We empty wafer load locks from atmosphere all day, and oil vapour must never reach the wafers.
We need a compact, water-cooled, oil-free vacuum pump that stands beside the tool; 1,500 a year. It is a premium product: uptime counts for more than price, but the price is still watched.

1. Pumping speed of at least 100 m³/h at its best, and an ultimate pressure of 0.02 mbar or lower.
2. It starts against atmosphere and may run without a break at any inlet pressure.
3. No oil in the gas path.
4. At most 270 mm wide, 640 mm long and 350 mm high over all fittings, and at most 70 kg.
5. Mains: three phases, anywhere from 200 to 460 V, with no more than 0.7 kW drawn at ultimate pressure.
6. Cooling water: 1 L/min at up to 35 °C and 7 bar, through quarter-inch quick couplings. Nitrogen: at most 7 standard L/min from a 3 bar supply, through quarter-inch tube.
7. Vacuum connections: a KF50 inlet on top, a second KF50 inlet at the rear (only one takes the foreline), and a KF25 exhaust at the rear. A helium leak detector needs a KF16 port that can be shut by hand.
8. The tool talks to the pump through a 15-pin D-sub. An emergency-stop loop must stop it.
9. The top inlet carries 5 kg of foreline and a sideways pull of 100 N, without the piping touching the case.
10. One person rolls it into place. It then stands firmly and can be levelled on a floor that is out by 10 mm. For overhaul it must be possible to hoist it.
11. A 12 mm test finger reaches nothing live or turning, and covers open only with a tool.
12. No routine maintenance between overhauls. At overhaul, bearings and seals can be renewed.

## Design

**How much to sweep, and in how many steps**

At 6,000 rpm, 100 m³/h needs 0.28 L a turn before any leakage. I want a margin, so the inlet stage sweeps 0.34 L: 0.34 × 6,000 × 60 / 1,000 = 122 m³/h. I rate the pump at 110, nine tenths of that.

From atmosphere to 0.02 mbar is a ratio of about 50,000. Three stages would each have to hold 37, and I don't trust that of dry gaps near atmosphere. Five stages need 8.7 each. So I choose five Roots stages with three-lobe rotors, in 95 mm bores 70 mm apart. The stages are 56, 19, 12, 8 and 5 mm wide, and the stator is 198 mm long.

A screw pair would be about as long. But its flanks must be ground along a varying helix, and it has no walls between stages where I can let gas out. I need those outlets. The second stage takes only a third of what the first delivers. With a third of an atmosphere at the inlet, the first stage would work against roughly 0.66 bar, and 66,000 Pa × 0.00034 m³ / 2π = 3.6 N m before leakage. An overflow poppet in the wall between the two stages opens at about 0.04 bar and returns the excess to the inlet. That leaves about 0.2 N m for this stage, but near atmosphere 81 m³/h must pass its 16 mm port at 112 m/s: even without losses, ½ × 1.2 × 112² = 7,500 Pa, or 0.4 N m. Two more poppets, after stages two and three, vent into the silencer: 1.5 N on a 16 mm port is 0.075 bar. A fourth is the exhaust check valve.

**Holding a tenth of a millimetre**

Tip gaps are 0.1 mm and the gap between lobes is 0.2 mm. Lobes keyed to a shaft one by one would spend that on phase errors, so each rotor is one piece of ductile iron, turned, profiled and ground. One-piece rotors need a stator split along the shafts. Both halves are sand-cast from one pattern, stress-relieved, ground on the joint and bored.

Aluminium halves would save mass. But when 50 K warmer they would grow 142 mm × 12 × 10⁻⁶ × 50 = 0.09 mm more than the rotors at the inlet stage, which has 0.1 mm in front of its lobes. Iron it is, and the mass is saved in the covers, manifold and silencer.

Two gears of module 2 with 35 teeth match the 70 mm spacing. They run at 22 m/s, so their flanks are ground after hardening. Backlash is 0.08 mm, well inside the lobe gap. The driven gear is a ring on a hub: 4.8 mm holes round M4 screws let it turn a degree each way to set the lobes. Each shaft runs in two 6204 bearings. A graded ring under each front retainer sets the face gaps, and can be changed by lifting the retainer alone.

**Oil on one side, gas on the other**

Gears and bearings need oil, so every journal has a three-finned labyrinth ring and a lip seal. At the exhaust end, nitrogen enters the labyrinth chambers. The regulator is preset to 0.5 bar and feeds a 0.7 mm orifice: 0.385 mm² × 0.2 L/s per mm² and bar × 1.5 bar × 60 × 0.8 = about 5.5 L/min. At the gear end no drilling passes the seals, and a blind groove catches what the first fin throws off.

A standard motor would need a shaft seal to the air, and room. From the motor's flange to the rearmost fitting the layout already takes 467 mm. An induction motor of this power, about 230 mm long, makes 697, over the limit of 640. So a six-pole magnet rotor sits directly on the drive shaft, inside a PEEK can. The can closes the vacuum and, being an insulator, carries no eddy currents. The housing is 74 mm deep. Rated torque is 1.6 N m, or 1.0 kW at 6,000 rpm.

**Water, power and connections**

Water passes the upper cold plate, the motor jacket and the lower cooling plate in series. It takes up 0.55 kW with a rise of 8 K. The two plates also close the stator's transfer ports. The upper one cools the inverter's power module, and the lower one is the silencer's lid. The inverter rectifies 200 to 460 V, so one motor winding serves every site.

The top inlet is a stainless reducer, KF50 on a bolted ISO-F63 joint, above a cast manifold. The rear KF50 inlet opens into the same manifold. The leak-detector port, with its hand valve, is clamped to that rear inlet.

**A case that rolls and stands**

A 3 mm steel deck is welded between 5 mm rails. Four 42 mm wheels hang 3 mm above the floor while four M10 feet carry the pump; screwing the feet up sets it on its wheels. The pump module stands on four rubber mounts on a track of 100 mm. With 450 N/mm down and 60 across for each, a pull of 100 N shifts it 100 / 240 = 0.4 mm and tilts it 100 × 259 / (4 × 450 × 50²) = 0.0058 rad. At the top plate that adds 1.3 mm. The inlet also stands 108 mm behind the middle of the mounts, so the pull turns the module and adds 100 × 108² / (240 × (50² + 116²)) = 0.3 mm. The inlet neck has 3 mm there.

At 1,500 a year, the aluminium housings are gravity die-cast with 2° draft and 2 mm of stock on the joint faces. Pressure die-casting tools would cost more, and trapped gas makes leaks likelier. The outer covers are 1.2 mm steel, cut and bent. Only the top cover, with its keypad window and screw bosses, earns a large mould, in flame-retardant PC-ABS. Bearings, standard seals, clamps, couplings, mounts and connectors are bought. The price still has to be worked out from quotes.

**Building it**

Rotors and the one-piece gasket go into the lower shell, and the upper shell is dowelled and bolted on. End plates, seals and bearings follow, and face gaps are read under preload. Then come gears, timing, oil covers and motor. Cooling plates, poppets, silencer and manifold complete the module, which is hoisted onto the base by two lifting plates. Inverter, rear panel, hoses and wiring follow, then the covers and the leak-test valve.

**Against the brief**

The short pipe that I ask for under 7 is still missing from the model below, and holds up its release.

1. Speed and ultimate pressure: to be tested. 122 m³/h is swept, and I expect 110 m³/h and 0.013 mbar.
2. Any inlet pressure: to be tested. I estimate 1.3 N m for the gas and 0.25 for seals and gears, against 1.6 rated. That is a thin margin: the overflow's losses must be worked out first, and its port widened if the gas takes over 1.35. The price of the overflow is speed at high pressure: perhaps 49 m³/h at 100 mbar, which lengthens the first part of every pump-down.
3. Oil-free gas path: to be tested at the inlet. Nothing but seals and labyrinths stands between oil and gas there; the purge serves only the exhaust end. If oil shows, the gear end needs second seals.
4. Size: met, at 237 of 270 mm wide, 577 of 640 long with the test valve open, and 315 of 350 high with the feet fully out. Mass: met by estimate, at 59 of 70 kg.
5. Mains range: to be tested. 460 V rectifies to 650 V, and the power module is rated at 1,200. Power: to be tested, 0.55 kW expected.
6. Water: flow and couplings met, by a 1 L/min constant-flow valve and quarter-inch couplings; cooling at 35 °C is to be tested at full load; 7 bar is to be proved by a pressure test, though the hoses are rated at 10. Nitrogen: to be tested, about 5.5 L/min.
7. Vacuum connections: met with the foreline on top, missed with it on the rear inlet, where it displaces the leak-detector valve. A short KF50 pipe with the hand valve on its side, knob up, must then carry both; that it clears the rear fittings and stays under 350 mm has to be checked.
8. D-sub: met. Stop loop: to be tested. It cuts the supply of the inverter's gate drivers, and the rotors then coast to rest, since there is no brake. A pressure switch on the exhaust opens the same loop.
9. Inlet loads: 5 kg met, sinking the rear mounts by 0.05 mm. The pull isn't shown: it uses about 2 mm of the 3, and the mounts' creep and the neck's centring must be worked out against the last 1, or the hole widened.
10. Rolling: met, at 59 × 9.81 × 0.3 × 12 / 42 = 50 N of axle friction, though the wheels don't steer and the feet then clear the floor by only 2 mm. Standing: met, as the weight holds 579 × 0.084 = 49 N m against the pull's 100 × 0.306 = 31. Levelling: met, for a dip of 10 mm under a foot and for an even slope of 10 mm between the feet. The wheels stand outside the feet, where that slope lifts the floor by 55 × 10 / 270 = 2 mm. Wheels of 44 mm would just touch it; those of 42 mm hang 3 mm up and stay 1 mm clear. Hoisting: met, at 167 × 54 / (32 × 5² / 6) = 68 MPa of 235 in a lifting plate with slings 30° off upright, but the covers must come off to reach the lifting eyes.
11. Test finger: to be tested with the probe. A steel plate on four screws closes the front; without it a finger would reach the earthed motor housing, earth leads, insulation and sheathed or sleeved wires. Covers open only with tools: met. Two socket-head screws M4 × 12 hold the tool interface; thumb screws would let a bare hand lay open the rear panel's hole of 35 × 80 mm behind it.
12. Maintenance interval: to be tested, with the site's coldest cooling water too, since the silencer must stay dry; if it doesn't, the water must bypass its lid. Load locks bring in room air, which holds 13.2 mbar of water vapour at 22 °C and half humidity. At 1.5 bar, where the exhaust switch stops the pump, that makes 13.2 × 1.5 = 19.8 mbar, which condenses only below about 17 °C. Where other vapours are pumped, which the brief doesn't ask for, someone must drain the silencer by hand. Overhaul: met, as two M8 screws push off each end plate, but the module has to come out of the base.

design.py (build123d, millimetres) builds the pieces and their assembly, and ends with product, the parts list, where each made piece names the folder of its shop programs. Its other words: bodies: what moves as one, the first standing still; joins: how the copies of a body hold; joints: a tree, each at 0 in the pose drawn; after: joints that move first; holds_by: the pair that keeps a setting, or hand, or load; stops: copies that meet at the end of a range; couples: gears, screws, belts and cables; springs: their two ends; cables: drawn only; order: each copy with the way it comes from, and how far; show: about six seconds of the product at work; in_place: wound, tied or threaded where it sits; yearly: how many are made in a year; spec: the ratings, loads, sizes and flows of such a product; drives: what moves each axis; tools: tool points with their payload; harnesses: wires and cables with their ends, holds and runs, cut to length; fills: oil, gas, sand, potting or vacuum in a vessel, not drawn. Part 1 of 7:

FILE: design.py
"""Water-cooled dry vacuum pump, 110 m3/h: five Roots stages on two geared shafts, canned motor, inverter and case."""
import math

from build123d import *


# ---------------------------------------------------------------- case: y from the front face, z from the floor
CASE_W, CASE_L, CASE_H = 230, 454, 275
SIDE = CASE_W / 2
SKIRT_Z = 8
SHEET, BEND_R = 1.2, 1.2
SEAM_Y, SEAM_GAP = 289, 0.6  # between front and rear covers
FRONT_TOP, SIDE_TOP, SIDE_TOP_Y = 226, 255.5, 10
STEP_X, STEP_RUN, STEP_DEPTH = 69.5, 4.5, 2.5
STEP_FOOT_X, STEP_FOOT_Z = 72.5, 14
OPENING_X, TAB_X, TAB_Z = 45, 33, 210.5
FRONT_NUT_X, FRONT_NUT_Z = 55.5, (43.5, 209)
SIDE_NUT_Y, SIDE_NUT_Z = 14.5, (50, 209)
SNAP_X, SNAP_Z = 85, 209  # wrist-strap stud
DIMPLE_Y, DIMPLE_Z, DIMPLE_D, DIMPLE_DEPTH = (25, 263), 243.5, 10, 2
TONGUE_Y, TONGUE_END, TONGUE_Z, TONGUE_RUN = 284, 305, (43.5, 244.5), 5
LAP_Y, LAP_Z = 297, (80, 205)
SKIRT_SCREW_Y, SKIRT_SCREW_Z = (73.5, 260.5, 321, 381), 32
ANCHOR_Y, ANCHOR_FLATS = 170.5, 9  # rivet nut M6 for an earthquake bracket
NOTCH_Y, NOTCH_W, NOTCH_Z = (103, 352.5), 55, 24
WELL_X, WELL_Z, LEDGE_X = 75, 268.5, 62
WELL_SCREW_Y, WELL_HOLE = 445, 68
WELL_SLOT, SLOT_COVER_END = 60, 343  # the inlet's flange is larger than the hole, so the top plate has a covered slot
WELL_FRONT, SLOT_JOGGLE, SLOT_SCREWS = 264, (279, 284), [(x, 271) for x in (-38, 38)]  # under the top cover
RETURN_X, RETURN_NARROW_X, RETURN_Z = 93, 106, 145  # rear covers' returns
RETURN_SCREW_X, RETURN_SCREW_Z = 100, (60, 130)
PANEL_Y = CASE_L - SHEET  # outer face of the rear panel
PANEL_IN = PANEL_Y - SHEET
PANEL_X, PANEL_TOP, PANEL_FOOT = 112, WELL_Z - 2 * SHEET - 0.3, [(x, 436) for x in (-45, 45)]

# ---------------------------------------------------------------- top cover and keypad
HOOD_X, HOOD_FRONT, HOOD_TOP, HOOD_WALL, HOOD_R, HOOD_DRAFT = 116.5, -1, 276, 2.5, 3.5, 0.5
HOOD_BROW_Z, HOOD_BROW_Y, HOOD_SKIRT_Z = 227, 7.5, 256
HOOD_BROW_LEAN = 3.5  # of the brow's rear edges, where the mould's halves shut on each other
HOOD_PLAN, HOOD_NOTCH_Z = (-HOOD_X, HOOD_X, HOOD_FRONT, SEAM_Y), WELL_Z + 0.2
HOOD_BOSSES = [(x, y) for x in (-90, 90) for y in (45, 250)]
SCREW_BOSS, MOULDED_RIB, RIB_ROOT = 5.2, 1.3, 0.6
LINER_Y, LINER_TOP, LINER_LOW = (17.5, 277), 266, 236
LINER_X = SIDE - SHEET - DIMPLE_DEPTH
KEYPAD_WINDOW, KEYPAD_R, WINDOW_EDGE, OVERLAY = (-25.5, 97, 242.5, 268.5), 3, 0.6, 0.25
KEYS, KEY_D = [(8.5 + 17 * k, 258.5) for k in (-1, 0, 1)], 14
LAMPS, LAMP_D = [(x, 263) for x in (-19, 36, *(48 + 12.4 * k for k in range(4)))], 5
KEY_PLATE_T, KEY_PLATE_LAP, KEY_MAT_Y, SWITCH_ROOM = 1.5, 3.5, 3.3, 5.15
KEY_BOARD, KEY_PLUG_X = (-37, 98, 240, 269), -24
KEY_BOARD_POSTS = [(x, 246) for x in (2, 45, 88)]
BOARD, STANDOFF = 1.6, 8
KEY_BOARD_Y = LINER_Y[0] + SHEET - STANDOFF

# ---------------------------------------------------------------- base
DECK_T, DECK_Z, DECK_Y, LIP_Z = 3, 27, (6, 449), 39
RAIL_T, RAIL_Y, RAIL_Z = 5, (8, 446), (SKIRT_Z - 1, 42)  # slings and forks bear on the rails, which reach below the skirts
RAIL_X = SIDE - SHEET - RAIL_T
WHEEL_Y, WHEEL_Z = (37.5, 417), 24
WHEEL_D, WHEEL_W, WHEEL_WALL, AXLE_D = 42, 17, 2.8, 12
AXLE_L, AXLE_HEAD_D, AXLE_HEAD_T, AXLE_FLATS, AXLE_TAP = WHEEL_W + 1, 18, 3, 14, (6, 13)
FOOT_THREAD, BOSS_D, BOSS_H, BOSS_SPIGOT = 10, 18, 9, 14
FOOT_UP, FOOT_DOWN = 5, 10  # up, the feet leave the pump on its wheels; down, one diameter of thread still holds
FEET = [(x, y) for x in (-84, 84) for y in (92, 362)]
DECK_EARTHS = [(-69, 74), (66, 405)]  # each in a pad that is masked from the powder
UPSTAND_X, UPSTAND_KNEE, UPSTAND_TOP = (-84, -24), 50, (-54, 107)  # carries the water couplings
FOAM_X, FOAM_Y, FOAM_STEP, FOAM_T = (-60, 70), (24, 120), (-21, 42), 3

# ---------------------------------------------------------------- castings: iron in sand, aluminium in gravity dies
SAND_DRAFT, SAND_STOCK, DIE_DRAFT, DIE_STOCK, SEAT_STOCK, CAST_R = 1.5, 3, 2, 2, 1.5, 3
SEAT_D, LEAD_IN = {6: 12, 8: 16}, 1  # seats under screw heads, and the chamfer on a bore

# ---------------------------------------------------------------- pump: y from the stator's front face, z from the shafts
PUMP_Y, PUMP_Z = 156, 134
SPACING, BORE, GAP = 70, 95, 0.1
SHAFT_X = SPACING / 2
LOBES, LOBE_CENTRE = 3, 30
STAGE_W = (5, 8, 12, 19, 56)  # exhaust stage first; the inlet stage sweeps 0.34 L a turn, and the next one sets the torque of a pump-down
WALL_W = (15, 14, 14, 14, 41)  # the wall in front of each stage; the last holds the overflow valve
STAGES = [(sum(STAGE_W[:k]) + sum(WALL_W[:k + 1]), sum(STAGE_W[:k + 1]) + sum(WALL_W[:k + 1])) for k in range(len(STAGE_W))]
STATOR_L = STAGES[-1][1]
FACE_GAPS = [(0.06, 0.08), (0.06, 0.09), (0.06, 0.12), (0.07, 0.15), (0.1, 0.25)]  # cold, before and behind the lobes: the rotors grow rearward
LOBE_SPANS = [(front + before, rear - behind) for (front, rear), (before, behind) in zip(STAGES, FACE_GAPS)]
DUCT_X, DUCT_W, DUCT_SKIN, PORT_Z = 14, 8, 3, 31
DUCTS = [(rear + DUCT_SKIN, rear + DUCT_SKIN + DUCT_W) for _, rear in STAGES[:-1]]
INLET_PORT = (-24, 24, 155, 190)
EXHAUST_PORT = (-DUCT_X, DUCT_X, STAGES[0][1] - 9, STAGES[0][1] - 1)
STAGE_INLETS = [(-DUCT_X, DUCT_X, stage[0] + DUCT_SKIN, duct[1]) for stage, duct in zip(STAGES, DUCTS)]
STAGE_OUTLETS = [(-DUCT_X, DUCT_X, duct[0], min(stage[1] - DUCT_SKIN, 180)) for stage, duct in zip(STAGES[1:], DUCTS)]
PORT_R, INLET_R, DUCT_DEPTH = 5.5, 8.5, PORT_Z + 0.5
BODY_X, BODY_Z, BODY_R, BARREL_R = 103, 58, 12, 55
SPLIT_FLANGE, END_FLANGE, PAD_SLOPE, RIB_X, RIB_W = 26, 18, 30, 77, 15
RIB_Y = (87.5, 157.5)
SPLIT_X = 95
SHELL_SCREWS = [(x, y) for x in (-SPLIT_X, SPLIT_X) for y in range(30, STATOR_L, 46)]
SHELL_DOWELS, THERMISTOR = [(SPLIT_X, 99), (-SPLIT_X, 145)], (-SPLIT_X, 53)
DOWEL_D, DOWEL_L, DOWEL_IN, DOWEL_ROOM = 8, 20, 12, 8.5  # pressed so deep into the lower shell, and the hole in its mate
END_SCREWS = [(x, z) for x in (-86, 86) for z in (-44, 44)]
END_DOWELS = [(x, -16) for x in (-SPLIT_X, SPLIT_X)]
DIAMOND_PLAY, DIAMOND_LAND, DIAMOND_W = 0.025, 0.2, 0.75  # land and width in diameters: one dowel of each pair is a diamond pin, and takes up 0.06 either way in the holes' distance
DIAMOND_PRESS = 0.01  # the shank's oversize, ISO 286 m6
GASKET_R, GASKET_RING, GASKET_STRIP = 52, 3, 2.5
GROOVES = {2: (2.7, 1.5), 2.5: (3.3, 1.9), 3: (4, 2.3)}  # cord: width and depth
SHAFT_HOLE, RING_SEAT, JOURNAL_D = 32, 25, 20
SHAFT_D = SHAFT_HOLE - 3 * GAP
SLIP, BEARING_GRIP, RING_GRIP, CORE_GRIP = 0.03, 0.01, 0.03, 0.08  # play and interference on a shaft's diameter
RELIEF_W, WHEEL_RELIEF, THREAD_RELIEF, CENTRE_HOLE = 2, 0.3, 0.8, 6.7  # DIN 509, DIN 76 and DIN 332
END_T = 34  # depths in an end plate count from the stator
LABYRINTH_AT, LABYRINTH_W, LABYRINTH_BORE = 3.5, 7, 37
SEAL_AT, SEAL_D, SEAL_OD, SEAL_W = 11, 30, 40, 7  # lip seal 30 x 40 x 7
BEARING_OD, BEARING_RING, BEARING_W = 47, 28.6, 14  # 6204
BEARING_AT = END_T - BEARING_W
LABYRINTH_L, RING_SEAT_END, ABUTMENT_D = BEARING_AT - LABYRINTH_AT, BEARING_AT - 0.5, 28  # the hardened ring is the abutment of the bearing's inner ring
BEARING_SHIFT = 0.08  # under the 225 N preload each outer ring stands so much nearer the stator than its inner ring
OUTER_AT, BEARING_FLOOR = BEARING_AT - BEARING_SHIFT, BEARING_AT - 1.5
RETAINER_D, RETAINER_T, RETAINER_PCD, RETAINER_RECESS = 66, 4, 57, 2.2
SETTING_T, SETTING_D, SETTING_BORE = RETAINER_RECESS + BEARING_SHIFT, BEARING_OD - 0.2, 41  # graded 2.10 to 2.45 in steps of 0.01
CATCH_D, CATCH_AT = 60, (7.5, 10)  # blind oil catch grooves at the gear end
JACK_HOLES, JACK_THREAD, JACK_L = [(x, 20) for x in (-93, 93)], 8, 14  # screws in them push an end plate off at overhaul
HUB_W, HUB_D, THROWER_D, THROWER_T, THROWER_SHIM, NUT_W = 9, 27, 74, 1, 1, 6
THROWER_AT = END_T + HUB_W - THROWER_SHIM - THROWER_T
MODULE, TEETH, GEAR_W, BACKLASH = 2, 35, 14, 0.08  # 22 m/s: the flanks are ground after hardening
GEAR_AT = END_T + HUB_W
GEAR_FLANGE_D, GEAR_FLANGE_T, GEAR_PILOT, GEAR_PILOT_PLAY = 54, 7, 32, 0.02
GEAR_PCD, GEAR_SCREW, GEAR_SCREW_HOLE, GEAR_RECESS, GEAR_RECESS_R = 43, 4, 4.8, GEAR_FLANGE_D + 2, 1
GEAR_KEY, MOTOR_KEY = (6, 12, 3.5), (5, 20, 3)  # DIN 6885 A: width, length, depth in the shaft
GEAR_KEY_AT, MOTOR_KEY_AT, KEY_EDGE, KEYWAY_R = GEAR_AT + 6.5, 85, 0.4, 0.5
NUT_SEATS = [(-GEAR_AT, -1), (STATOR_L + GEAR_AT + GEAR_W, 1)]  # along a rotor, and the way outward
SHAFT_PITCH, THREAD_END = 1, NUT_W + 2  # M20 x 1
PURGE_X, PURGE_AT, PURGE_D, PURGE_SEAT_D, PURGE_SEAT_X = 72, 7, 4.2, 10, BODY_X - 2
HOIST_X, HOIST_T, HOIST_FOOT, HOIST_KNEE = BODY_X - SAND_STOCK, 5, 22, 60  # lifting plates, on a milled side of each end plate
HOIST_SCREWS, HOIST_CLIP = [(y, 32) for y in (-8, 8)], (-12, 82)  # from the middle of the end plate's side
HOIST_EYE_Z, HOIST_EYE_D, HOIST_HEAD_W, HOIST_HEAD_R = 112, 16, 40, 16  # the line between the two eyes passes over the centre of gravity
SUMP_R, SUMP_SEAL_R, SUMP_CORD, COVER_R = 39.5, 43, 2.5, 51.5
COVER_SCREWS = [*((x, z) for x in (-38, 38) for z in (-COVER_R, COVER_R)), (-SHAFT_X - COVER_R, 0), (SHAFT_X + COVER_R, 0)]
PIN_D, PIN_L, PIN_IN, PIN_ROOM = 4, 12, 7, 5.5  # pressed so deep into the bearing cover, and the hole in the end plate
COVER_DOWELS = [(0, z) for z in (-COVER_R, COVER_R)]  # they centre the motor's can on the magnet
COVER_SEAT_WAYS = [(0, z / COVER_R) if z else (x / abs(x), 0) for x, z in COVER_SCREWS]
GEAR_COVER_T, GEAR_COVER_FLANGE, FRONT_COVER_T, FRONT_COVER_SEAT, COVER_WALL = 38, 10, 22, 15, 5
SHAFT_END_ROOM, SHAFT_END_FLOOR = 26, GEAR_AT + THREAD_END + 2 - END_T  # milled 2 clear of the driven shaft's front end
FRONT_PLUG_X, OIL_PLUG_Z = -51, -28  # the front sump fills to its plug
OIL_LEVEL_Z, FILLER_Z, PLUG_BOSS, OIL_ACCESS = -30, 20, 3, 11  # the gears' sight glass and filler, each behind a hole in the rear panel
MOUNT_X, MOUNT_D, MOUNT_H = 50, 30, 20
MOUNTS = [(x, PUMP_Y + y) for x in (-MOUNT_X, MOUNT_X) for y in (-END_T / 2, STATOR_L + END_T / 2)]
FOOT_Z = DECK_Z + MOUNT_H - PUMP_Z
# threads in the pump: size and depth
SHELL_TAP, PAD_TAP, SENSOR_TAP, COVER_TAP, RETAINER_TAP, MOUNT_TAP, BRACKET_TAP = (8, 16), (6, 13), (4, 8), (6, 12), (4, 8), (8, 22), (8, 15)
END_TAP, PURGE_TAP, HOIST_TAP = (8, END_FLANGE + 3), (5, 8), (6, 13)
MOTOR_TAP, TERMINAL_TAP, EARTH_TAP, BOX_TAP, ISO_TAP, STUB_TAP, RISER_TAP = (6, 14), (3, 8), (5, 9), (4, 10), (8, 16), (5, 11), (5, 9)

# ---------------------------------------------------------------- motor: x and z from the drive shaft, depths from its flange
MOTOR_FACE_Y = 26
MOTOR_Y = PUMP_Y - END_T - FRONT_COVER_T
MOTOR_L = MOTOR_Y - MOTOR_FACE_Y
MOTOR_LEFT, MOTOR_RIGHT, MOTOR_LOW, MOTOR_TOP = -50, 60, -78, 72
TERMINAL_X, TERMINAL_Z, TERMINAL_L, TERMINAL_LID = -79, (-21, 32), 50, 2
TERMINAL_MID = (TERMINAL_L / 2 - MOTOR_L, sum(TERMINAL_Z) / 2)
TERMINAL_SCREWS = [(TERMINAL_MID[0] + y, TERMINAL_MID[1] + z) for y in (-17, 17) for z in (-22, 22)]
MOTOR_EARTH, MOTOR_SPARE_HOLES = (-33, 50.5), [(-43, -59), (-30.5, -59)]
MOTOR_BOLTS, MOTOR_EARS, MOTOR_EAR_T = [(36, z) for z in (-36, 36)], [(-59, z) for z in (-49, 49)], 10
MOTOR_WATER_OUT = (-63, -69)  # y, z
MOTOR_WATER_IN = (-30, 63)
MOTOR_PORT, PORT_SEAT_D = MOTOR_LEFT + 1, 17  # spot faces of the hose tails
JACKET_D, JACKET_L, CAN_FLANGE = 88, 61.5, 1.5
JACKET_END_D, JACKET_STEP, JACKET_LEAD = 86, 49, 1.7  # the bore steps down, so that the inner seal passes the water holes untouched
WEEP_D, WEEP_AT, WEEP_TOP = 4, (12, -CAN_FLANGE - JACKET_L), -33  # what passes that seal drips out below the leads
CORE_D, CORE_BORE, CORE_L, CORE_AT = 78, 45, 36, 16
SLOTS, SLOT_R, TOOTH_W, SLOT_MOUTH, END_TURNS = 9, (24, 33.5), 7, 2.5, 9
SLOT_PAPER, END_INSULATOR = 0.25, 2  # aramid, class H
PTC_D, PTC_L, PTC_AT = 3, 5, (-31, 3.6)  # in the end turns
CAN_D, CAN_WALL, CAN_END, CAN_L, CAN_SPIGOT, CAN_SEAL = CORE_BORE - 0.2, 1, 2, 63, 2.5, 50
CAN_DRAFT, CAN_CORE_DRAFT = 0.5, 1  # outside and inside
MOTOR_SHAFT_D, MAGNET_BORE, MAGNET_D, MAGNET_SLEEVE = 16, 29, 39, 0.5
HUB_SHOULDER = MOTOR_Y - CORE_AT - PUMP_Y
HUB_SCREW_DEPTH, HUB_WASHER = 14, 4
TERMINAL_FLOOR, STATOR_PIN, STATOR_NOTCH = MOTOR_LEFT - 2, (2.2 - CAN_FLANGE - JACKET_L, -4), 4.5  # a pin in the sleeve's notch takes the stator's torque
LEAD_X, MOTOR_CABLE_D = -27, 6.2  # where the leads leave the end turns, and the screened cable that they go on in
LEAD_HOLE, LEAD_AT = 6.8, (8.7 - MOTOR_L, TERMINAL_MID[1])
LEAD_LINER_D, LEAD_LINER_BORE, LEAD_LINER_L, LEAD_LINER_X = 7, 5, 12, TERMINAL_FLOOR - 3.5

# ---------------------------------------------------------------- cooling
COOLER_X, COOLER_T, COOLER_R, GALLERY_D, GALLERY_X = 82, 16, 4, 7, 45
COLD_PLATE_L, COLD_GALLERY_Y, LOWER_GALLERY_Y = 146.5, (45, 115), (40.5, 160)
FOOT_GAP, PLUG_RECESS = 0.5, (12, 3)  # cooling plate and silencer clear each end plate's feet, and the plate's plug lies in a counterbore
UNDER_SPAN = (FOOT_GAP, STATOR_L - FOOT_GAP)
COLD_PLATE_SCREWS = [(x, y) for x in (-30, 30) for y in (27, 133.5)]
COLD_SEAL, LOWER_SEAL = (-21, 21, 6, 142.8), (-21, 21, 5, 187)
PIPE_D, PIPE_PITCH, PIPE_DEPTH = 9.728, 0.907, 9.5  # G1/8 and R1/8
HOSE_D, HOSE_BORE, HOSE_R = 14, 8, 42
BARB_SEAT, BARB_L, ELBOW_K, ELBOW_SEAT, ELBOW_PROUD = 15, 16, 6.6, 5.5, 2
HOSE_X = -COOLER_X - ELBOW_PROUD - ELBOW_K
WATER_X, WATER_IN_Z, WATER_OUT_Z = -70, 92.5, 40
BULKHEADS = [(WATER_X, WATER_IN_Z), (WATER_X, WATER_OUT_Z)]
BULKHEAD_D, BULKHEAD_L, BULKHEAD_HOLE = 16, 11.5, 16.5  # M16 x 1.5

# ---------------------------------------------------------------- inlets
KF = {16: (30, 17.2, 18), 25: (40, 26.2, 28), 50: (75, 52.2, 55), 63: (130, 70, 73)}  # ISO 2861 and ISO 1609: outside, recess, O-ring's bore
KF_RIM, KF_RECESS, KF_WEB, KF_TAPER = 3, 2.5, 3.9, math.tan(math.radians(15))
INLET_Y, INLET_Z, INLET_TUBE, INLET_CONE_Z, INLET_CLAMP_TURN = 363, 296, 57, 279.5, 45
ISO_Z, ISO_T, ISO_PCD, ISO_RECESS = 245, 12, 110, 4.5  # ISO-F63
NECK_SOCKET, NECK_BORE, NECK_COLLAR = 54, 48, 64
NECK_END = ISO_RECESS - ISO_T
ADAPTER_Z = ISO_Z + KF_WEB
NECK_Z = ADAPTER_Z + ISO_T
FOOT_SCREW_X, MANIFOLD_FOOT = 69, 12
MANIFOLD_SCREWS = [(x, y) for x in (-FOOT_SCREW_X, FOOT_SCREW_X) for y in (RIB_Y[1], STATOR_L - END_FLANGE / 2)]
MANIFOLD_SEAL = (-29, 29, 151, 194)
STUB_X, STUB_Z, STUB_Y, STUB_BORE, STUB_FLANGE, PORT_Y = 0, 218.5, 430, 40, 6, 471  # horizontal inlet
STUB_TUBE, STUB_SEAL, STUB_SCREWS = 48, 41, [(x, z) for x in (-27, 27) for z in (-16, 16)]
STUB_PORT, PILOT_PLAY, PILOT_L, PILOT_BORE, PILOT_EDGE = 38, 0.08, 3, 35, 0.5  # the stub's pilot centres its O-ring on the manifold's face

# ---------------------------------------------------------------- exhaust
SILENCER_X, SILENCER_H, SILENCER_FLANGE, SILENCER_FLOOR = 56, 29, 8, 4
SILENCER_ROOM, SILENCER_SEAL, BAFFLE_Y = (-50, 50, 8, 184), (-55, 55, 4, 190), (40.5, 145)
SILENCER_SCREWS = [(x, y) for x in (-FOOT_SCREW_X, FOOT_SCREW_X) for y in (END_FLANGE / 2, RIB_Y[0], STATOR_L - END_FLANGE / 2)]
SILENCER_Z = PUMP_Z - BODY_Z - COOLER_T
POPPET_Y = (21.5, 89, 59.5)  # exhaust check valve, and relief valves after the second and third stages
POPPET_SEAT, POPPET_LIFT, POPPET_STEM, POPPET_PORT = 6, 4, 20, 16
POPPET_D, POPPET_T, STEM_D, STEM_FLAT, GUIDE_TOP = 22, 4, 6, 2.5, -10
POPPET_SPRING_D, POPPET_WIRE, POPPET_SPRING_L = 12, 0.6, POPPET_SEAT - POPPET_T - GUIDE_TOP
OVERFLOW_Y, OVERFLOW_X, OVERFLOW_L, OVERFLOW_WIRE = 127.5, 17, 24, 0.5  # a fourth poppet lets the inlet stage's excess back to the inlet
OVERFLOW_SEAT = BODY_Z - POPPET_SPRING_L - POPPET_T
OVERFLOW_ROOM = (-OVERFLOW_X, OVERFLOW_X, OVERFLOW_Y - OVERFLOW_L / 2, OVERFLOW_Y + OVERFLOW_L / 2)
TUNNEL_R, TUNNEL_END, TUNNEL_Z = 11, 146, (OVERFLOW_SEAT + 1, BODY_Z - 4)  # from that room, under the seals of cold plate and manifold
TUNNEL_MOUTH = (-OVERFLOW_X, OVERFLOW_X, STAGES[-1][0] + 0.5, INLET_PORT[2] + 2 * INLET_R)
CONDENSATE_AT, CONDENSATE_BOSS, CONDENSATE_HOLE, CONDENSATE_Z = (-20, 158), (18, 3), 28, 15  # the silencer's drain passes through the deck and runs under it to the rear
NIPPLE_L, PIPE_IN, PIPE_BORE, FITTING_W, FITTING_L = 150, 6, 6, 14, 12  # R1/8 pipe, elbow and cap
RISER_D, RISER_WALL, RISER_R, RISER_X, RISER_Y, RISER_Z = 20, 1.5, 40, -6, 437.5, 45.5
RISER_FLANGE, RISER_SCREW_X, RISER_SEAL, RISER_SOCKET, RISER_OUTLINE = 6, 18, 20, RISER_D + 0.2, (-24, 24, -14, 14, 8)
STAY_Y, STAY_T, STAY_SCREW_X = 422, 4, -44
OUTLET_X, OUTLET_Z, OUTLET_TUBE, OUTLET_BORE, SPIGOT_Y = -66, 203, 28, 24, STAY_Y + STAY_T
OUTLET_Y = PORT_Y + 12  # its clamp opens behind the horizontal inlet's
SWITCH_THREAD, SWITCH_L = 5, 26  # exhaust pressure switch
RISER_LEAN = math.degrees(math.atan2(RISER_X - OUTLET_X, OUTLET_Z - RISER_Z))

# ---------------------------------------------------------------- leak-test valve on the horizontal inlet
VALVE_X, VALVE_Y, VALVE_Z, VALVE_LEAN = 7, 502.5, 228.5, 15
VALVE_L, VALVE_W, VALVE_PIPE = 31, 36, 20
VALVE_OUTLINE = (-VALVE_W / 2, VALVE_W / 2, -VALVE_W / 2, VALVE_W / 2, 1.5)
VALVE_PORT_AT, VALVE_PORT_H, BONNET_T, KNOB_D, KNOB_L, KNOB_FLAT = 15, 42, 9.5, 27.5, 23.5, 12
VALVE_SEAT, VALVE_LIFT, VALVE_BORE, VALVE_FLANGE_T, VALVE_FLANGE_EDGE = 5, 4, 14, 7, 0.3
VALVE_CHAMBER, VALVE_HUB, PIPE_WALL, PIPE_SOCKET, SOCKET_DEPTH = 25, 52, 2, VALVE_PIPE + 0.1, 2
VALVE_PIPE_L = VALVE_Y + SOCKET_DEPTH - PORT_Y - KF_WEB - KF_RECESS
SPINDLE_M, SPINDLE_BORE, PLATE_D, SEAT_SEAL, BONNET_SEAL, NOSE_D, BONNET_TAP, KNOB_WALL = 6, 9, 23, 16, 28, 16, (3, 8), 2.5
SPINDLE_D, KNURL_D, KNURL_GRIP = SPINDLE_BORE - 0.08, 4.8, 0.1
SPINDLE_SEAL, SPINDLE_SHOULDER, SPINDLE_END, BONNET_NOSE, KNOB_HUB = 34, 37, 61, 50, 54  # from the body's inlet face
GLAND_DEPTH = SPINDLE_SHOULDER + VALVE_LIFT + 0.5 - VALVE_L
KNOB_AT = VALVE_L + BONNET_T + 0.5
BONNET_SCREWS = [(x, y) for x in (-14, 14) for y in (-14, 14)]

# ---------------------------------------------------------------- purge
GAS_X, GAS_Z = -97, 243
GAS_HOLE, GAS_THREAD_L = 10.5, 12
GAS_BLOCK_X, GAS_BLOCK_L, GAS_BLOCK_H, GAS_RETURN_X = (-105, -72), 84, 16, -85
GAS_BLOCK_SCREWS = [(x, GAS_Z) for x in (-84.5, -76.5)]
POST_T, POST_FLANGE, POST_Z, POST_HEEL = 3, 20, (DECK_Z + 1, 257), 50  # the bracket that carries the block
POST_EDGE, POST_WAIST, POST_ARM, POST_SCREW = -56, -88, -42, (-50, 249)
POST_Y = PANEL_IN - POST_T
REGULATOR_Y, SOLENOID_Y, GAS_UNIT_H = 416, 383, 20
GAS_UNIT_X = (GAS_X + GAS_RETURN_X) / 2
GAS_UNIT_SCREWS = (-10, 10)

# ---------------------------------------------------------------- nets; those of a plug count from its pin 1
PHASES, FILTERED, MOTOR_PHASES = ("L1", "L2", "L3"), ("L1F", "L2F", "L3F"), ("U", "V", "W")
KEY_NETS, LAMP_NETS = ("START", "STOP", "LOCAL"), ("LED_RUN", "LED_LOCAL", "LED_POWER", "LED_WARNING", "LED_ALARM", "LED_IDLE")
TOOL_INPUTS, TOOL_OUTPUTS, LOOP_NETS = ("TOOL_START", "TOOL_IDLE"), ("OUT_RUN", "OUT_WARNING", "OUT_ALARM"), ("LOOP_OUT", "LOOP_BACK")
KEYPAD_NETS = ("+5V", "GND", *KEY_NETS, *LAMP_NETS, "GND")
INTERFACE_NETS = ("+5V", "GND", *LOOP_NETS, *TOOL_INPUTS, *TOOL_OUTPUTS, "GND")
DRIVE_NETS = ("+24V", "GND", "LOOP_BACK", "TO_DRIVE", "FROM_DRIVE", "GND")
THERMISTOR_NETS, VALVE_NETS, MOTOR_PTC_NETS, BYPASS_NETS = ("STATOR_NTC", "GND"), ("VALVE_24V", "VALVE"), ("MOTOR_PTC", "LINK_N"), ("+15V", "BYPASS_COIL")

# ---------------------------------------------------------------- electrics
BOX_X, BOX_Y, BOX_H = (-62, 100), (25, 281), 50  # inverter box
BOX_Z = PUMP_Z + BODY_Z + COOLER_T
BOX_SCREWS = [(x, PUMP_Y + y) for x in (-40, 66) for y in (14, 102)]
LID_SCREW_Y, LID_SCREW_Z = (110, 240), 43
MOTOR_GLAND_Y, MAINS_GLAND_X, GLAND_Z, GLAND_HOLE, MAINS_D = 246, 86, 26, 16.2, 7
GLAND_KNEE, GLAND_LEG = 15, 9  # the motor cable's gland on the box is an elbow
PLUG_WINDOWS, PLUG_WINDOW_Z = [(44, 68), (103, 142)], (8, 23)  # in the left wall
TIE_SLOT, TIE_BRIDGE = (5, 2), 4  # a cable tie passes two slots
LEFT_TIES, RIGHT_TIES, REAR_TIES = [(y, 11) for y in (195, 268)], [(y, GLAND_Z) for y in (90, 180)], [(x, 30) for x in (-30, 40)]
KEYPAD_TIE, TUBE_TIE = (36, 30), (204, 30)  # in the left wall
BRACKET_X, BRACKET_W, BRACKET_H, BRACKET_TIES, BRACKET_SCREW = 90, 20, 62, (26, 52, 39), (72, 23)  # on the gear end plate
POWER_MODULE, MODULE_SIZE, MODULE_SCREW_X, MODULE_SCREW_HOLE = (8, PUMP_Y + 70), (62, 34, 12), 26.5, 9
MODULE_SCREWS = [(POWER_MODULE[0] + s * MODULE_SCREW_X, POWER_MODULE[1]) for s in (-1, 1)]
MODULE_BODY, MODULE_GRID, MODULE_PIN, MODULE_PIN_L, MODULE_PIN_HOLE = 42, 3.2, 0.64, 3.5, 1.15
MODULE_PINS = {name: (column * MODULE_GRID, row * MODULE_GRID) for row, pins in {
    4: {"U": -5, "G1": -4, "V": -2, "G3": -1, "W": 1, "G5": 2, "L1": 5}, 2: {"L2": 3}, 1: {"T2": 0, "T1": 1}, 0: {"L3": 3}, -2: {"P1": 2, "P": 3},
    -4: {"EU": -5, "G2": -4, "EV": -3, "G4": -2, "EW": -1, "G6": 0, "N": 1, "GB": 2, "NB": 3, "B": 5}}.items() for name, column in pins.items()}
CONTROL_BOARD, FILTER_BOARD, DRIVE_BOARD = (-58.5, 2, 32, 152), (8, 94, 32, 152), (-54, 94, 158, 274)
BOARD_INSET, BOARD_HOLE, CONTROL_POST_Y, DRIVE_POST_X = 5, 3.2, 88, 50  # the fifth posts stand by the plugs and the mains terminal
CONTROL_PLUGS = [(56, KEYPAD_NETS), (110, VALVE_NETS + THERMISTOR_NETS), (131, INTERFACE_NETS)]  # along the left edge
PEG_HOLE, PEG_INSET = 3, 4.6  # Micro-Fit 3.0
MAINS_IN, MAINS_LINK_X, MAINS_LINK_Y, TERMINAL_PITCH = (72, 49.5), 66, (140, 186), 7.5  # screw terminals
SIGNAL_LINK_X, SIGNAL_LINK_Y, MOTOR_TERMINAL_X, MOTOR_PTC_PLUG = -35, (140, 165), -24, (-36, 226)
BARRIER, BARRIER_T = (-58, 96, 193, 236), 0.5
BEZEL_X, BEZEL_Z, BEZEL_BODY_Z, BEZEL_H, BEZEL_EAR, BEZEL_STEP = (62, 104), (153.5, 266), (167, 254), 12, 8, 60
BEZEL_SCREWS = [(94, 160), (94, 261)]
LINK_AT = (82, 191.5)
BEZEL_WALL, LINK_DEPTH = 2.5, 20
LINK_SCREWS = [(-9.5, 12), (9.5, -12)]  # D-size panel socket
TOOL_PORT, TOOL_PORT_SCREW = (76, 229.5), 16.65  # D-sub 15
TOOL_FLANGE, TOOL_SHELL, JACK_POST_D, JACK_POST_PITCH, JACK_POST_H, JACK_POST_L = 0.8, 6, 2.845, 0.635, 5.5, 7.9  # 4-40 UNC
JACK_POSTS = [(TOOL_PORT[0], TOOL_PORT[1] + s * TOOL_PORT_SCREW) for s in (-1, 1)]
TOOL_PINS, TOOL_PIN_HOLE = [(side * 1.42, (k - (count - 1) / 2) * 2.77) for side, count in ((-1, 8), (1, 7)) for k in range(count)], 1  # IEC 60807-3
TOOL_BOARD, TOOL_BOARD_POSTS, TOOL_BOARD_OUT = (67, 99, 206, 248), [(94, 211), (94, 243)], 2
TOOL_PLUG, LOOP_PLUG = (94.5, 227), (83, 210)
POWER_AT, POWER_L, POWER_W, POWER_H, POWER_BEVEL = (30, 70), 84, 54, 26, 8
POWER_INSERT = (-37, 37, -17, 17)
POWER_SCREWS = [(x, z) for x in (-47.5, 47.5) for z in (-16, 16)]
LEVER_PIVOT, LEVER_SWING = (19.5, -1.5), 50
POWER_PINS = [(x, z) for z in (5, -5) for x in (-18, 0, 18)]
POWER_INSERT_L, POWER_EARTH_X, WIRE_ENTRY_D, WIRE_ENTRY_L = 6, 31, 8, 8  # inside the panel
EARTH_STUD = (86, 38)
MAINS_EARTH, CLIP_STUD = (18, 40), (76.5, 125)  # studs inside the rear panel
CLIP_W, CLIP_T, CLIP_REACH, EARTH_D = 10, 1.2, 11.5, 3.5
BOX_STUD, BOX_REAR_STUD = (82, 22), (58, 14)  # earths, on the left and rear walls
THERMISTOR_H = 12
LUG_T, LUG_RISE, LUG_L, BARE_LUG_RISE, BARE_LUG_L = 1, 5, 24, 2.5, 17
NUT_M4, FOOT_NUT_H = 3.2, 5  # ISO 4032 and ISO 4035
LOCK_M4, LOCK_M5 = 0.5, 0.6  # DIN 6798 A, pressed flat

# ================================================================ sketches and features
X, Y, Z = Vector(1, 0, 0), Vector(0, 1, 0), Vector(0, 0, 1)
CUT, TRIM = Mode.SUBTRACT, Mode.INTERSECT
SKETCH_PLANES = {"x": (Plane.YZ, X), "y": (Plane.XZ, Y), "z": (Plane.XY, Z)}
PITCH = {3: 0.5, 4: 0.7, 5: 0.8, 6: 1, 8: 1.25, 10: 1.5, PIPE_D: PIPE_PITCH}
CLEAR = {3: 3.4, 4: 4.5, 5: 5.5, 6: 6.6, 8: 9}
COUNTERBORE = (11, 6.5)  # for M6
DRILL_POINT, JIG_POINT = (math.tan(math.radians(90 - angle / 2)) for angle in (140, 118))
CLINCH_HOLE, STANDOFF_HOLE = {4: 5.4, 5: 6.4}, 4.2


def at(point, way=Z, across=None):
    """A place whose z runs along way, and whose x runs along across."""
    return Plane(origin=point, z_dir=way, x_dir=across or (Y if abs(Vector(way).X) > 0.99 else X)).location


def polar(radius, degrees):
    return radius * math.cos(math.radians(degrees)), radius * math.sin(math.radians(degrees))


def slope(degrees):
    return math.tan(math.radians(degrees))


def bolt_circle(d, count, start=0):
    return [polar(d / 2, start + 360 * k / count) for k in range(count)]


def corner(before, point, after, radius):
    """Start, middle and end of the arc that rounds a corner."""
    a, b = (before - point).normalized(), (after - point).normalized()
    half = math.radians(a.get_angle(b)) / 2
    reach = radius / math.tan(half)
    return point + a * reach, point + (a + b).normalized() * (radius / math.sin(half) - radius), point + b * reach


def path(points, radii, closed=False):
    """Straight runs through the points, with an arc at each corner that has a radius."""
    points = [Vector(p) for p in points]
    arcs = [corner(points[k - 1], p, points[(k + 1) % len(points)], r) if r else (p, p, p) for k, (p, r) in enumerate(zip(points, radii))]
    edges = []
    for k, arc in enumerate(arcs):
        if radii[k]:
            edges.append(Edge.make_three_point_arc(*arc))
        onward = arcs[(k + 1) % len(arcs)][0]
        if (closed or k < len(arcs) - 1) and (onward - arc[2]).length > 1e-6:
            edges.append(Edge.make_line(arc[2], onward))
    return Wire(edges)


def outline(*points):
    """A sketch through (u, v) or (u, v, corner radius)."""
    return Face(path([p[:2] for p in points], [p[2] if len(p) > 2 else 0 for p in points], closed=True))


def rect(u0, u1, v0, v1, r=0):
    return outline((u0, v0, r), (u1, v0, r), (u1, v1, r), (u0, v1, r))


def disc(d, u=0, v=0):
    return Pos(u, v) * Face(Wire.make_circle(d / 2))


def discs(d, places):
    return [disc(d, *p) for p in places]


def hexagon(flats, u=0, v=0):
    return Pos(u, v) * outline(*bolt_circle(flats / math.cos(math.radians(30)), 6))


def slot(u0, u1, v0, v1):
    return rect(u0, u1, v0, v1, min(u1 - u0, v1 - v0) / 2)


def symmetric(*half):
    """An outline from its right half."""
    return outline(*half, *((-p[0], *p[1:]) for p in reversed(half) if p[0]))


def seats(m, points, ways):
    """Seats for screw heads, each open toward an edge."""
    r = SEAT_D[m] / 2
    return [Pos(*p) * Rot(0, 0, math.degrees(math.atan2(v, u))) * slot(-r, 3 * r, -r, r) for p, (u, v) in zip(points, ways)]


def oblong(r):
    """The outline at a distance r round both shafts."""
    return rect(-SHAFT_X - r, SHAFT_X + r, -r, r, r)


def folded(points, t=SHEET, r=BEND_R):
    """Section of a bent sheet: one face runs through the points, and the metal lies to its left."""
    points = [Vector(p) for p in points]
    ways = [(b - a).normalized() for a, b in zip(points, points[1:])]
    near, far = [], []
    for p, a, b in zip(points, [ways[0], *ways], [*ways, ways[-1]]):
        turn = a.cross(b).Z
        q = p + Z.cross(a + b) * (t / (1 + a.dot(b)))
        radii = (0, 0) if abs(turn) < 1e-9 else (r + t, r) if turn > 0 else (r, r + t)
        near.append((p.X, p.Y, radii[0]))
        far.append((q.X, q.Y, radii[1]))
    return outline(*near, *reversed(far))


def prism(axis, sketch, start, end, mode=Mode.ADD):
    """Extrudes a sketch, or several, along x (drawn in y, z), y (in x, z) or z (in x, y)."""
    plane, way = SKETCH_PLANES[axis]
    faces = [Pos(way * start) * (plane * face) for face in (sketch if isinstance(sketch, list) else [sketch])]
    extrude(faces, amount=end - start, dir=way, mode=mode)


def drafted(sketch, start, end, draft, mode=Mode.ADD, axis="z", nose=0):
    """Extrudes from start to end, narrowing by the draft angle; nose rounds the far end's edges."""
    plane, way = SKETCH_PLANES[axis]
    rise = (end - start) * plane.z_dir.dot(way)
    body = Solid.extrude_taper(sketch if sketch.normal_at().Z > 0 else -sketch, Z * abs(rise), draft)
    if nose:
        body = body.fillet(nose, body.edges().group_by(Axis.Z)[-1])
    add(Pos(way * start) * (plane * (body if rise > 0 else body.mirror(Plane.XY))), mode=mode)


def turned(*profile, places=(Location(),), mode=Mode.ADD):
    """Revolves a half section of (radius, z) or (radius, z, corner radius) about the z of each place."""
    body = Solid.revolve(Plane.XZ * outline(*profile), 360, Axis.Z)
    add([place * body for place in places], mode=mode)


def drill(d, depth, points, way, point=DRILL_POINT):
    """Blind holes that end in the drill's point."""
    turned((0, 0), (d / 2, 0), (d / 2, depth), (0, depth + d / 2 * point), places=[at(p, way) for p in points], mode=CUT)


def tap_drill(m):
    return round(m - PITCH[m], 1)


def tap(m, depth, points, way):
    """Blind tapped holes: the thread at its major diameter, the core hole three pitches deeper."""
    core, floor = tap_drill(m) / 2, depth + 3 * PITCH[m]
    turned((0, 0), (m / 2, 0), (m / 2, depth), (core, depth), (core, floor), (0, floor + core * DRILL_POINT), places=[at(p, way) for p in points], mode=CUT)


def ream(d, depth, points, way):
    """Blind reamed holes; the drill goes a little deeper."""
    pilot, floor = d / 2 - 0.1, depth + 0.6
    turned((0, 0), (d / 2, 0), (d / 2, depth), (pilot, depth), (pilot, floor), (0, floor + pilot * DRILL_POINT), places=[at(p, way) for p in points], mode=CUT)


def lead_in(d, points, way, long=LEAD_IN):
    turned((0, 0), (d / 2 + long * slope(30), 0), (d / 2, long), (0, long), places=[at(p, way) for p in points], mode=CUT)


def boss(d, high, points, way=Z):
    """Cast bosses, with a fillet at the foot."""
    r = d / 2
    turned((0, -1), (r + 2.2, -1), (r + 2.2, 0), (r, 0, 2), (r - high * slope(DIE_DRAFT), high), (0, high), places=[at(p, way) for p in points])


def screw_boss(d, root, top, points):
    """Moulded bosses for 2.9 tapping screws, rounded at the root and cored down to the wall."""
    way, draft = math.copysign(1, top - root), abs(top - root) * slope(0.75)
    turned((0, root - way / 2), (d / 2 + 1, root - way / 2), (d / 2 + 1, root), (d / 2 + draft, root, RIB_ROOT), (d / 2, top), (1.2, top), (1.2 - draft, root, RIB_ROOT), (0, root), places=[Pos(*p) for p in points])


def blend(body, radius=CAST_R):
    """Fillets the inside corners that the last feature has made."""
    fillet(body.edges(Select.NEW).filter_by(lambda edge: edge.is_interior), radius)


def grown(sizes, by):
    u0, u1, v0, v1 = sizes
    return u0 - by, u1 + by, v0 - by, v1 + by


LOOP_R = 7  # corners of the O-rings that lie in a rectangle


def loop_groove(sizes, face, into):
    """Groove for a 2 mm cord round a rectangle, in a face square to z."""
    wide, deep = GROOVES[2]
    band = rect(*grown(sizes, wide / 2), LOOP_R + wide / 2) - rect(*grown(sizes, -wide / 2), LOOP_R - wide / 2)
    prism("z", band, face, face + into * deep, CUT)


def oblong_groove(axis, r, cord):
    """Groove round both shafts, in the face at 0."""
    wide, deep = GROOVES[cord]
    prism(axis, oblong(r + wide / 2) - oblong(r - wide / 2), 0, deep, CUT)


def ring_groove(bore, place):
    """Face groove for an O-ring of that bore and a 2 mm cord; z of the place points into the metal."""
    wide, deep = GROOVES[2]
    inner, outer = bore / 2 + 1 - wide / 2, bore / 2 + 1 + wide / 2
    turned((inner, 0), (outer, 0), (outer, deep), (inner, deep), places=[place], mode=CUT)


def kf_flange(size, tube, face, edge=0):
    """Half section of a KF flange that looks along +z, from the tube's outside round to the floor of the recess; edge chamfers rim and recess."""
    (r, recess, _), back = (d / 2 for d in KF[size]), face - KF_RIM
    square = [(r, back), (r, face), (recess, face)]
    broken = [(r - edge, back - edge * KF_TAPER), (r, back + edge), (r, face - edge), (r - edge, face), (recess + edge, face), (recess, face - edge)]
    return [(tube / 2, back - (r - tube / 2) * KF_TAPER), *(broken if edge else square), (recess, face - KF_RECESS)]


def tube_along(points, radius, outside, bore):
    line = path(points, [0, *[radius] * (len(points) - 2), 0])
    with BuildSketch(Plane(origin=points[0], z_dir=Vector(points[1]) - Vector(points[0]))) as section:
        Circle(outside / 2)
        Circle(bore / 2, mode=CUT)
    sweep(section.sketch, line)

def board_holes(sizes):
    x0, x1, y0, y1 = grown(sizes, -BOARD_INSET)
    return [(x, y) for x in (x0, x1) for y in (y0, y1)]


def make_ring(outside, bore, high):
    with BuildPart() as ring:
        with BuildSketch():
            Circle(outside / 2)
            Circle(bore / 2, mode=CUT)
        extrude(amount=high)
    return ring.part


# ================================================================ covers: origin on the floor, under the middle of the front
def foot_notch(y, low=SKIRT_Z, edge=2):
    a, b = y - NOTCH_W / 2, y + NOTCH_W / 2
    return outline((a - edge, low), (a, low + edge), (a, NOTCH_Z, 2.5), (b, NOTCH_Z, 2.5), (b, low + edge), (b + edge, low))


def skirt_openings(k):
    """Foot notch, wheel screw window and two screw holes in the front (0) or rear (1) cover's side."""
    screws = [(y, SKIRT_SCREW_Z) for y in SKIRT_SCREW_Y[2 * k:2 * k + 2]]
    return [foot_notch(NOTCH_Y[k]), disc(16, WHEEL_Y[k], WHEEL_Z), *discs(CLEAR[5], screws)]


def side_cover_body():
    inner = SIDE - SHEET
    with BuildPart() as cover:
        prism("z", folded([(TAB_X, STEP_DEPTH), (STEP_X - STEP_RUN, STEP_DEPTH), (STEP_X, 0), (SIDE, 0), (SIDE, SEAM_Y)]), SKIRT_Z, SIDE_TOP)
        prism("x", outline((-1, FRONT_TOP), (SIDE_TOP_Y, FRONT_TOP), (SIDE_TOP_Y, SIDE_TOP, 4), (SIDE_TOP_Y + 5, SIDE_TOP), (SIDE_TOP_Y + 5, CASE_H), (-1, CASE_H)), 0, SIDE, CUT)
        opening = outline((0, 0), (STEP_FOOT_X, 0), (STEP_FOOT_X, STEP_FOOT_Z, 1), (OPENING_X, STEP_FOOT_Z, 2), (OPENING_X, TAB_Z, 2.5), (TAB_X, TAB_Z, 2), (TAB_X, FRONT_TOP), (0, FRONT_TOP))
        prism("y", [opening, *discs(CLINCH_HOLE[4], [(FRONT_NUT_X, z) for z in FRONT_NUT_Z])], -1, 2 * STEP_DEPTH, CUT)
        # the tongue steps in between two slits and passes under the rear cover
        edge = outline((SEAM_Y - 2, SKIRT_Z), (SEAM_Y, SKIRT_Z), (SEAM_Y, SKIRT_Z + 2))
        prism("x", [rect(TONGUE_Y, SEAM_Y, TONGUE_Z[0] - SHEET, TONGUE_Z[1] + SHEET), edge], inner, SIDE, CUT)
        prism("z", folded([(SIDE, TONGUE_Y), (SIDE, TONGUE_Y + 0.5), (inner, TONGUE_Y + 0.5 + TONGUE_RUN), (inner, TONGUE_END)]), *TONGUE_Z)
        dimple = [(0, 0), (DIMPLE_D / 2 + DIMPLE_DEPTH, 0), (DIMPLE_D / 2, DIMPLE_DEPTH), (0, DIMPLE_DEPTH)]
        turned(*dimple, places=[at((inner, y, DIMPLE_Z), -X) for y in DIMPLE_Y])
        turned(*dimple, places=[at((SIDE, y, DIMPLE_Z), -X) for y in DIMPLE_Y], mode=CUT)
        nuts = [*((SIDE_NUT_Y, z) for z in SIDE_NUT_Z), *((LAP_Y, z) for z in LAP_Z)]
        prism("x", [*skirt_openings(0), disc(12, ANCHOR_Y, SKIRT_SCREW_Z), *discs(CLINCH_HOLE[5], nuts), *discs(CLEAR[5], [(y, DIMPLE_Z) for y in DIMPLE_Y])], LINER_X, SIDE, CUT)
    return cover.part


def make_right_cover():
    with BuildPart() as cover:
        add(side_cover_body())
        prism("y", disc(CLEAR[4], SNAP_X, SNAP_Z), 0, SHEET, CUT)
    return cover.part


def make_left_cover():
    with BuildPart() as cover:
        add(side_cover_body())
        mirror(about=Plane.YZ, mode=Mode.REPLACE)
    return cover.part


def make_front_cover():  # lies in the recess between the side covers and closes their opening
    half = STEP_X - STEP_RUN - 1
    with BuildPart() as cover:
        prism("y", rect(-half, half, SKIRT_Z, FRONT_TOP, 2), STEP_DEPTH - SHEET, STEP_DEPTH)
        prism("y", discs(CLEAR[4], [(s * FRONT_NUT_X, z) for s in (-1, 1) for z in FRONT_NUT_Z]), STEP_DEPTH - SHEET, STEP_DEPTH, CUT)
    return cover.part


def make_right_rear_cover():
    front, bend = SEAM_Y + SEAM_GAP, SHEET + BEND_R
    with BuildPart() as cover:
        prism("y", folded([(SIDE, SKIRT_Z), (SIDE, CASE_H), (WELL_X, CASE_H), (WELL_X, WELL_Z - SHEET), (LEDGE_X, WELL_Z - SHEET)]), front, CASE_L)
        prism("x", rect(CASE_L - bend - 1, CASE_L, SKIRT_Z, CASE_H), SIDE - bend - 1, SIDE, CUT)  # corner relief
        prism("z", folded([(SIDE, CASE_L - bend - 1), (SIDE, CASE_L), (RETURN_X, CASE_L)]), SKIRT_Z, CASE_H - bend - 1)
        prism("y", [rect(RETURN_X, RETURN_NARROW_X, RETURN_Z, CASE_H - bend), *discs(CLEAR[5], [(RETURN_SCREW_X, z) for z in RETURN_SCREW_Z])], PANEL_Y, CASE_L, CUT)
        edge = outline((front, SKIRT_Z), (front + 2, SKIRT_Z), (front, SKIRT_Z + 2))
        prism("x", [*skirt_openings(1), edge, *discs(CLEAR[5], [(LAP_Y, z) for z in LAP_Z])], SIDE - SHEET, SIDE, CUT)
    return cover.part


def make_left_rear_cover():
    with BuildPart() as cover:
        add(make_right_rear_cover())
        mirror(about=Plane.YZ, mode=Mode.REPLACE)
    return cover.part


def make_top_plate():
    """Slides round the inlet neck from behind and lies on the rear covers' ledges, with its front edge under the top cover."""
    half = WELL_X - BEND_R
    with BuildPart() as plate:
        prism("z", rect(-half, half, WELL_FRONT, CASE_L, 2), WELL_Z - SHEET, WELL_Z)
        prism("z", [disc(WELL_HOLE, 0, INLET_Y), disc(CLEAR[5], 0, WELL_SCREW_Y), *discs(CLINCH_HOLE[4], SLOT_SCREWS)], WELL_Z - SHEET, WELL_Z, CUT)
        prism("z", rect(-WELL_SLOT / 2, WELL_SLOT / 2, WELL_FRONT, INLET_Y), WELL_Z - SHEET, WELL_Z, CUT)
    return plate.part


def make_slot_cover():  # screwed on under the top cover; its tongue steps down flush into the top plate's slot
    tongue, head, shoulder = WELL_SLOT / 2 - 0.3, SLOT_SCREWS[1][0] + 7, SLOT_JOGGLE[0] - 2
    with BuildPart() as cover:
        prism("x", folded([(WELL_FRONT, WELL_Z), (SLOT_JOGGLE[0], WELL_Z), (SLOT_JOGGLE[1], WELL_Z - SHEET), (SLOT_COVER_END, WELL_Z - SHEET)]), -head, head)
        prism("z", symmetric((head, WELL_FRONT, 2), (head, shoulder, 2), (tongue, shoulder), (tongue, SLOT_COVER_END)), WELL_Z - SHEET, CASE_H, TRIM)
        prism("z", [disc(WELL_HOLE, 0, INLET_Y), *discs(CLEAR[4], SLOT_SCREWS)], WELL_Z - SHEET, CASE_H, CUT)
    return cover.part


def make_rear_panel():
    low, top, reach, bend = DECK_Z - DECK_T - SHEET, WELL_Z - SHEET, PANEL_Y - 17, SHEET + BEND_R + 1
    flange_x, ear_x = LEDGE_X - 2, WELL_X + 3
    with BuildPart() as panel:
        prism("x", folded([(PANEL_FOOT[0][1] - 7, low), (PANEL_Y, low), (PANEL_Y, top), (reach, top)]), -flange_x, flange_x)
        prism("y", outline((-PANEL_X, low + bend, 2), (PANEL_X, low + bend, 2), (PANEL_X, PANEL_TOP, 2), (ear_x, PANEL_TOP, 1), (ear_x, top - bend),
                           (-ear_x, top - bend), (-ear_x, PANEL_TOP, 1), (-PANEL_X, PANEL_TOP, 2)), PANEL_IN, PANEL_Y)
        ports = [disc(KF[50][0] + 3, STUB_X, STUB_Z), disc(KF[25][0] + 3, OUTLET_X, OUTLET_Z), disc(GAS_HOLE, GAS_X, GAS_Z),
                 *discs(BULKHEAD_HOLE, BULKHEADS), *discs(OIL_ACCESS, [(0, PUMP_Z + z) for z in (OIL_LEVEL_Z, FILLER_Z)]),
                 rect(*grown((*BEZEL_X, *BEZEL_BODY_Z), -3.5), 2), Pos(*POWER_AT) * rect(*grown(POWER_INSERT, 0.5), 2)]
        fixings = [*discs(4, [EARTH_STUD, MAINS_EARTH, CLIP_STUD]), *discs(CLEAR[4], GAS_BLOCK_SCREWS), disc(CLEAR[5], *POST_SCREW),
                   *discs(CLINCH_HOLE[4], [*BEZEL_SCREWS, *((POWER_AT[0] + x, POWER_AT[1] + z) for x, z in POWER_SCREWS)]),
                   *discs(CLINCH_HOLE[5], [(s * RETURN_SCREW_X, z) for s in (-1, 1) for z in RETURN_SCREW_Z])]
        prism("y", ports + fixings, PANEL_IN, PANEL_Y, CUT)
        prism("z", discs(CLEAR[5], PANEL_FOOT), low, low + SHEET, CUT)
        prism("z", disc(CLINCH_HOLE[5], 0, WELL_SCREW_Y), top - SHEET, top, CUT)
    return panel.part
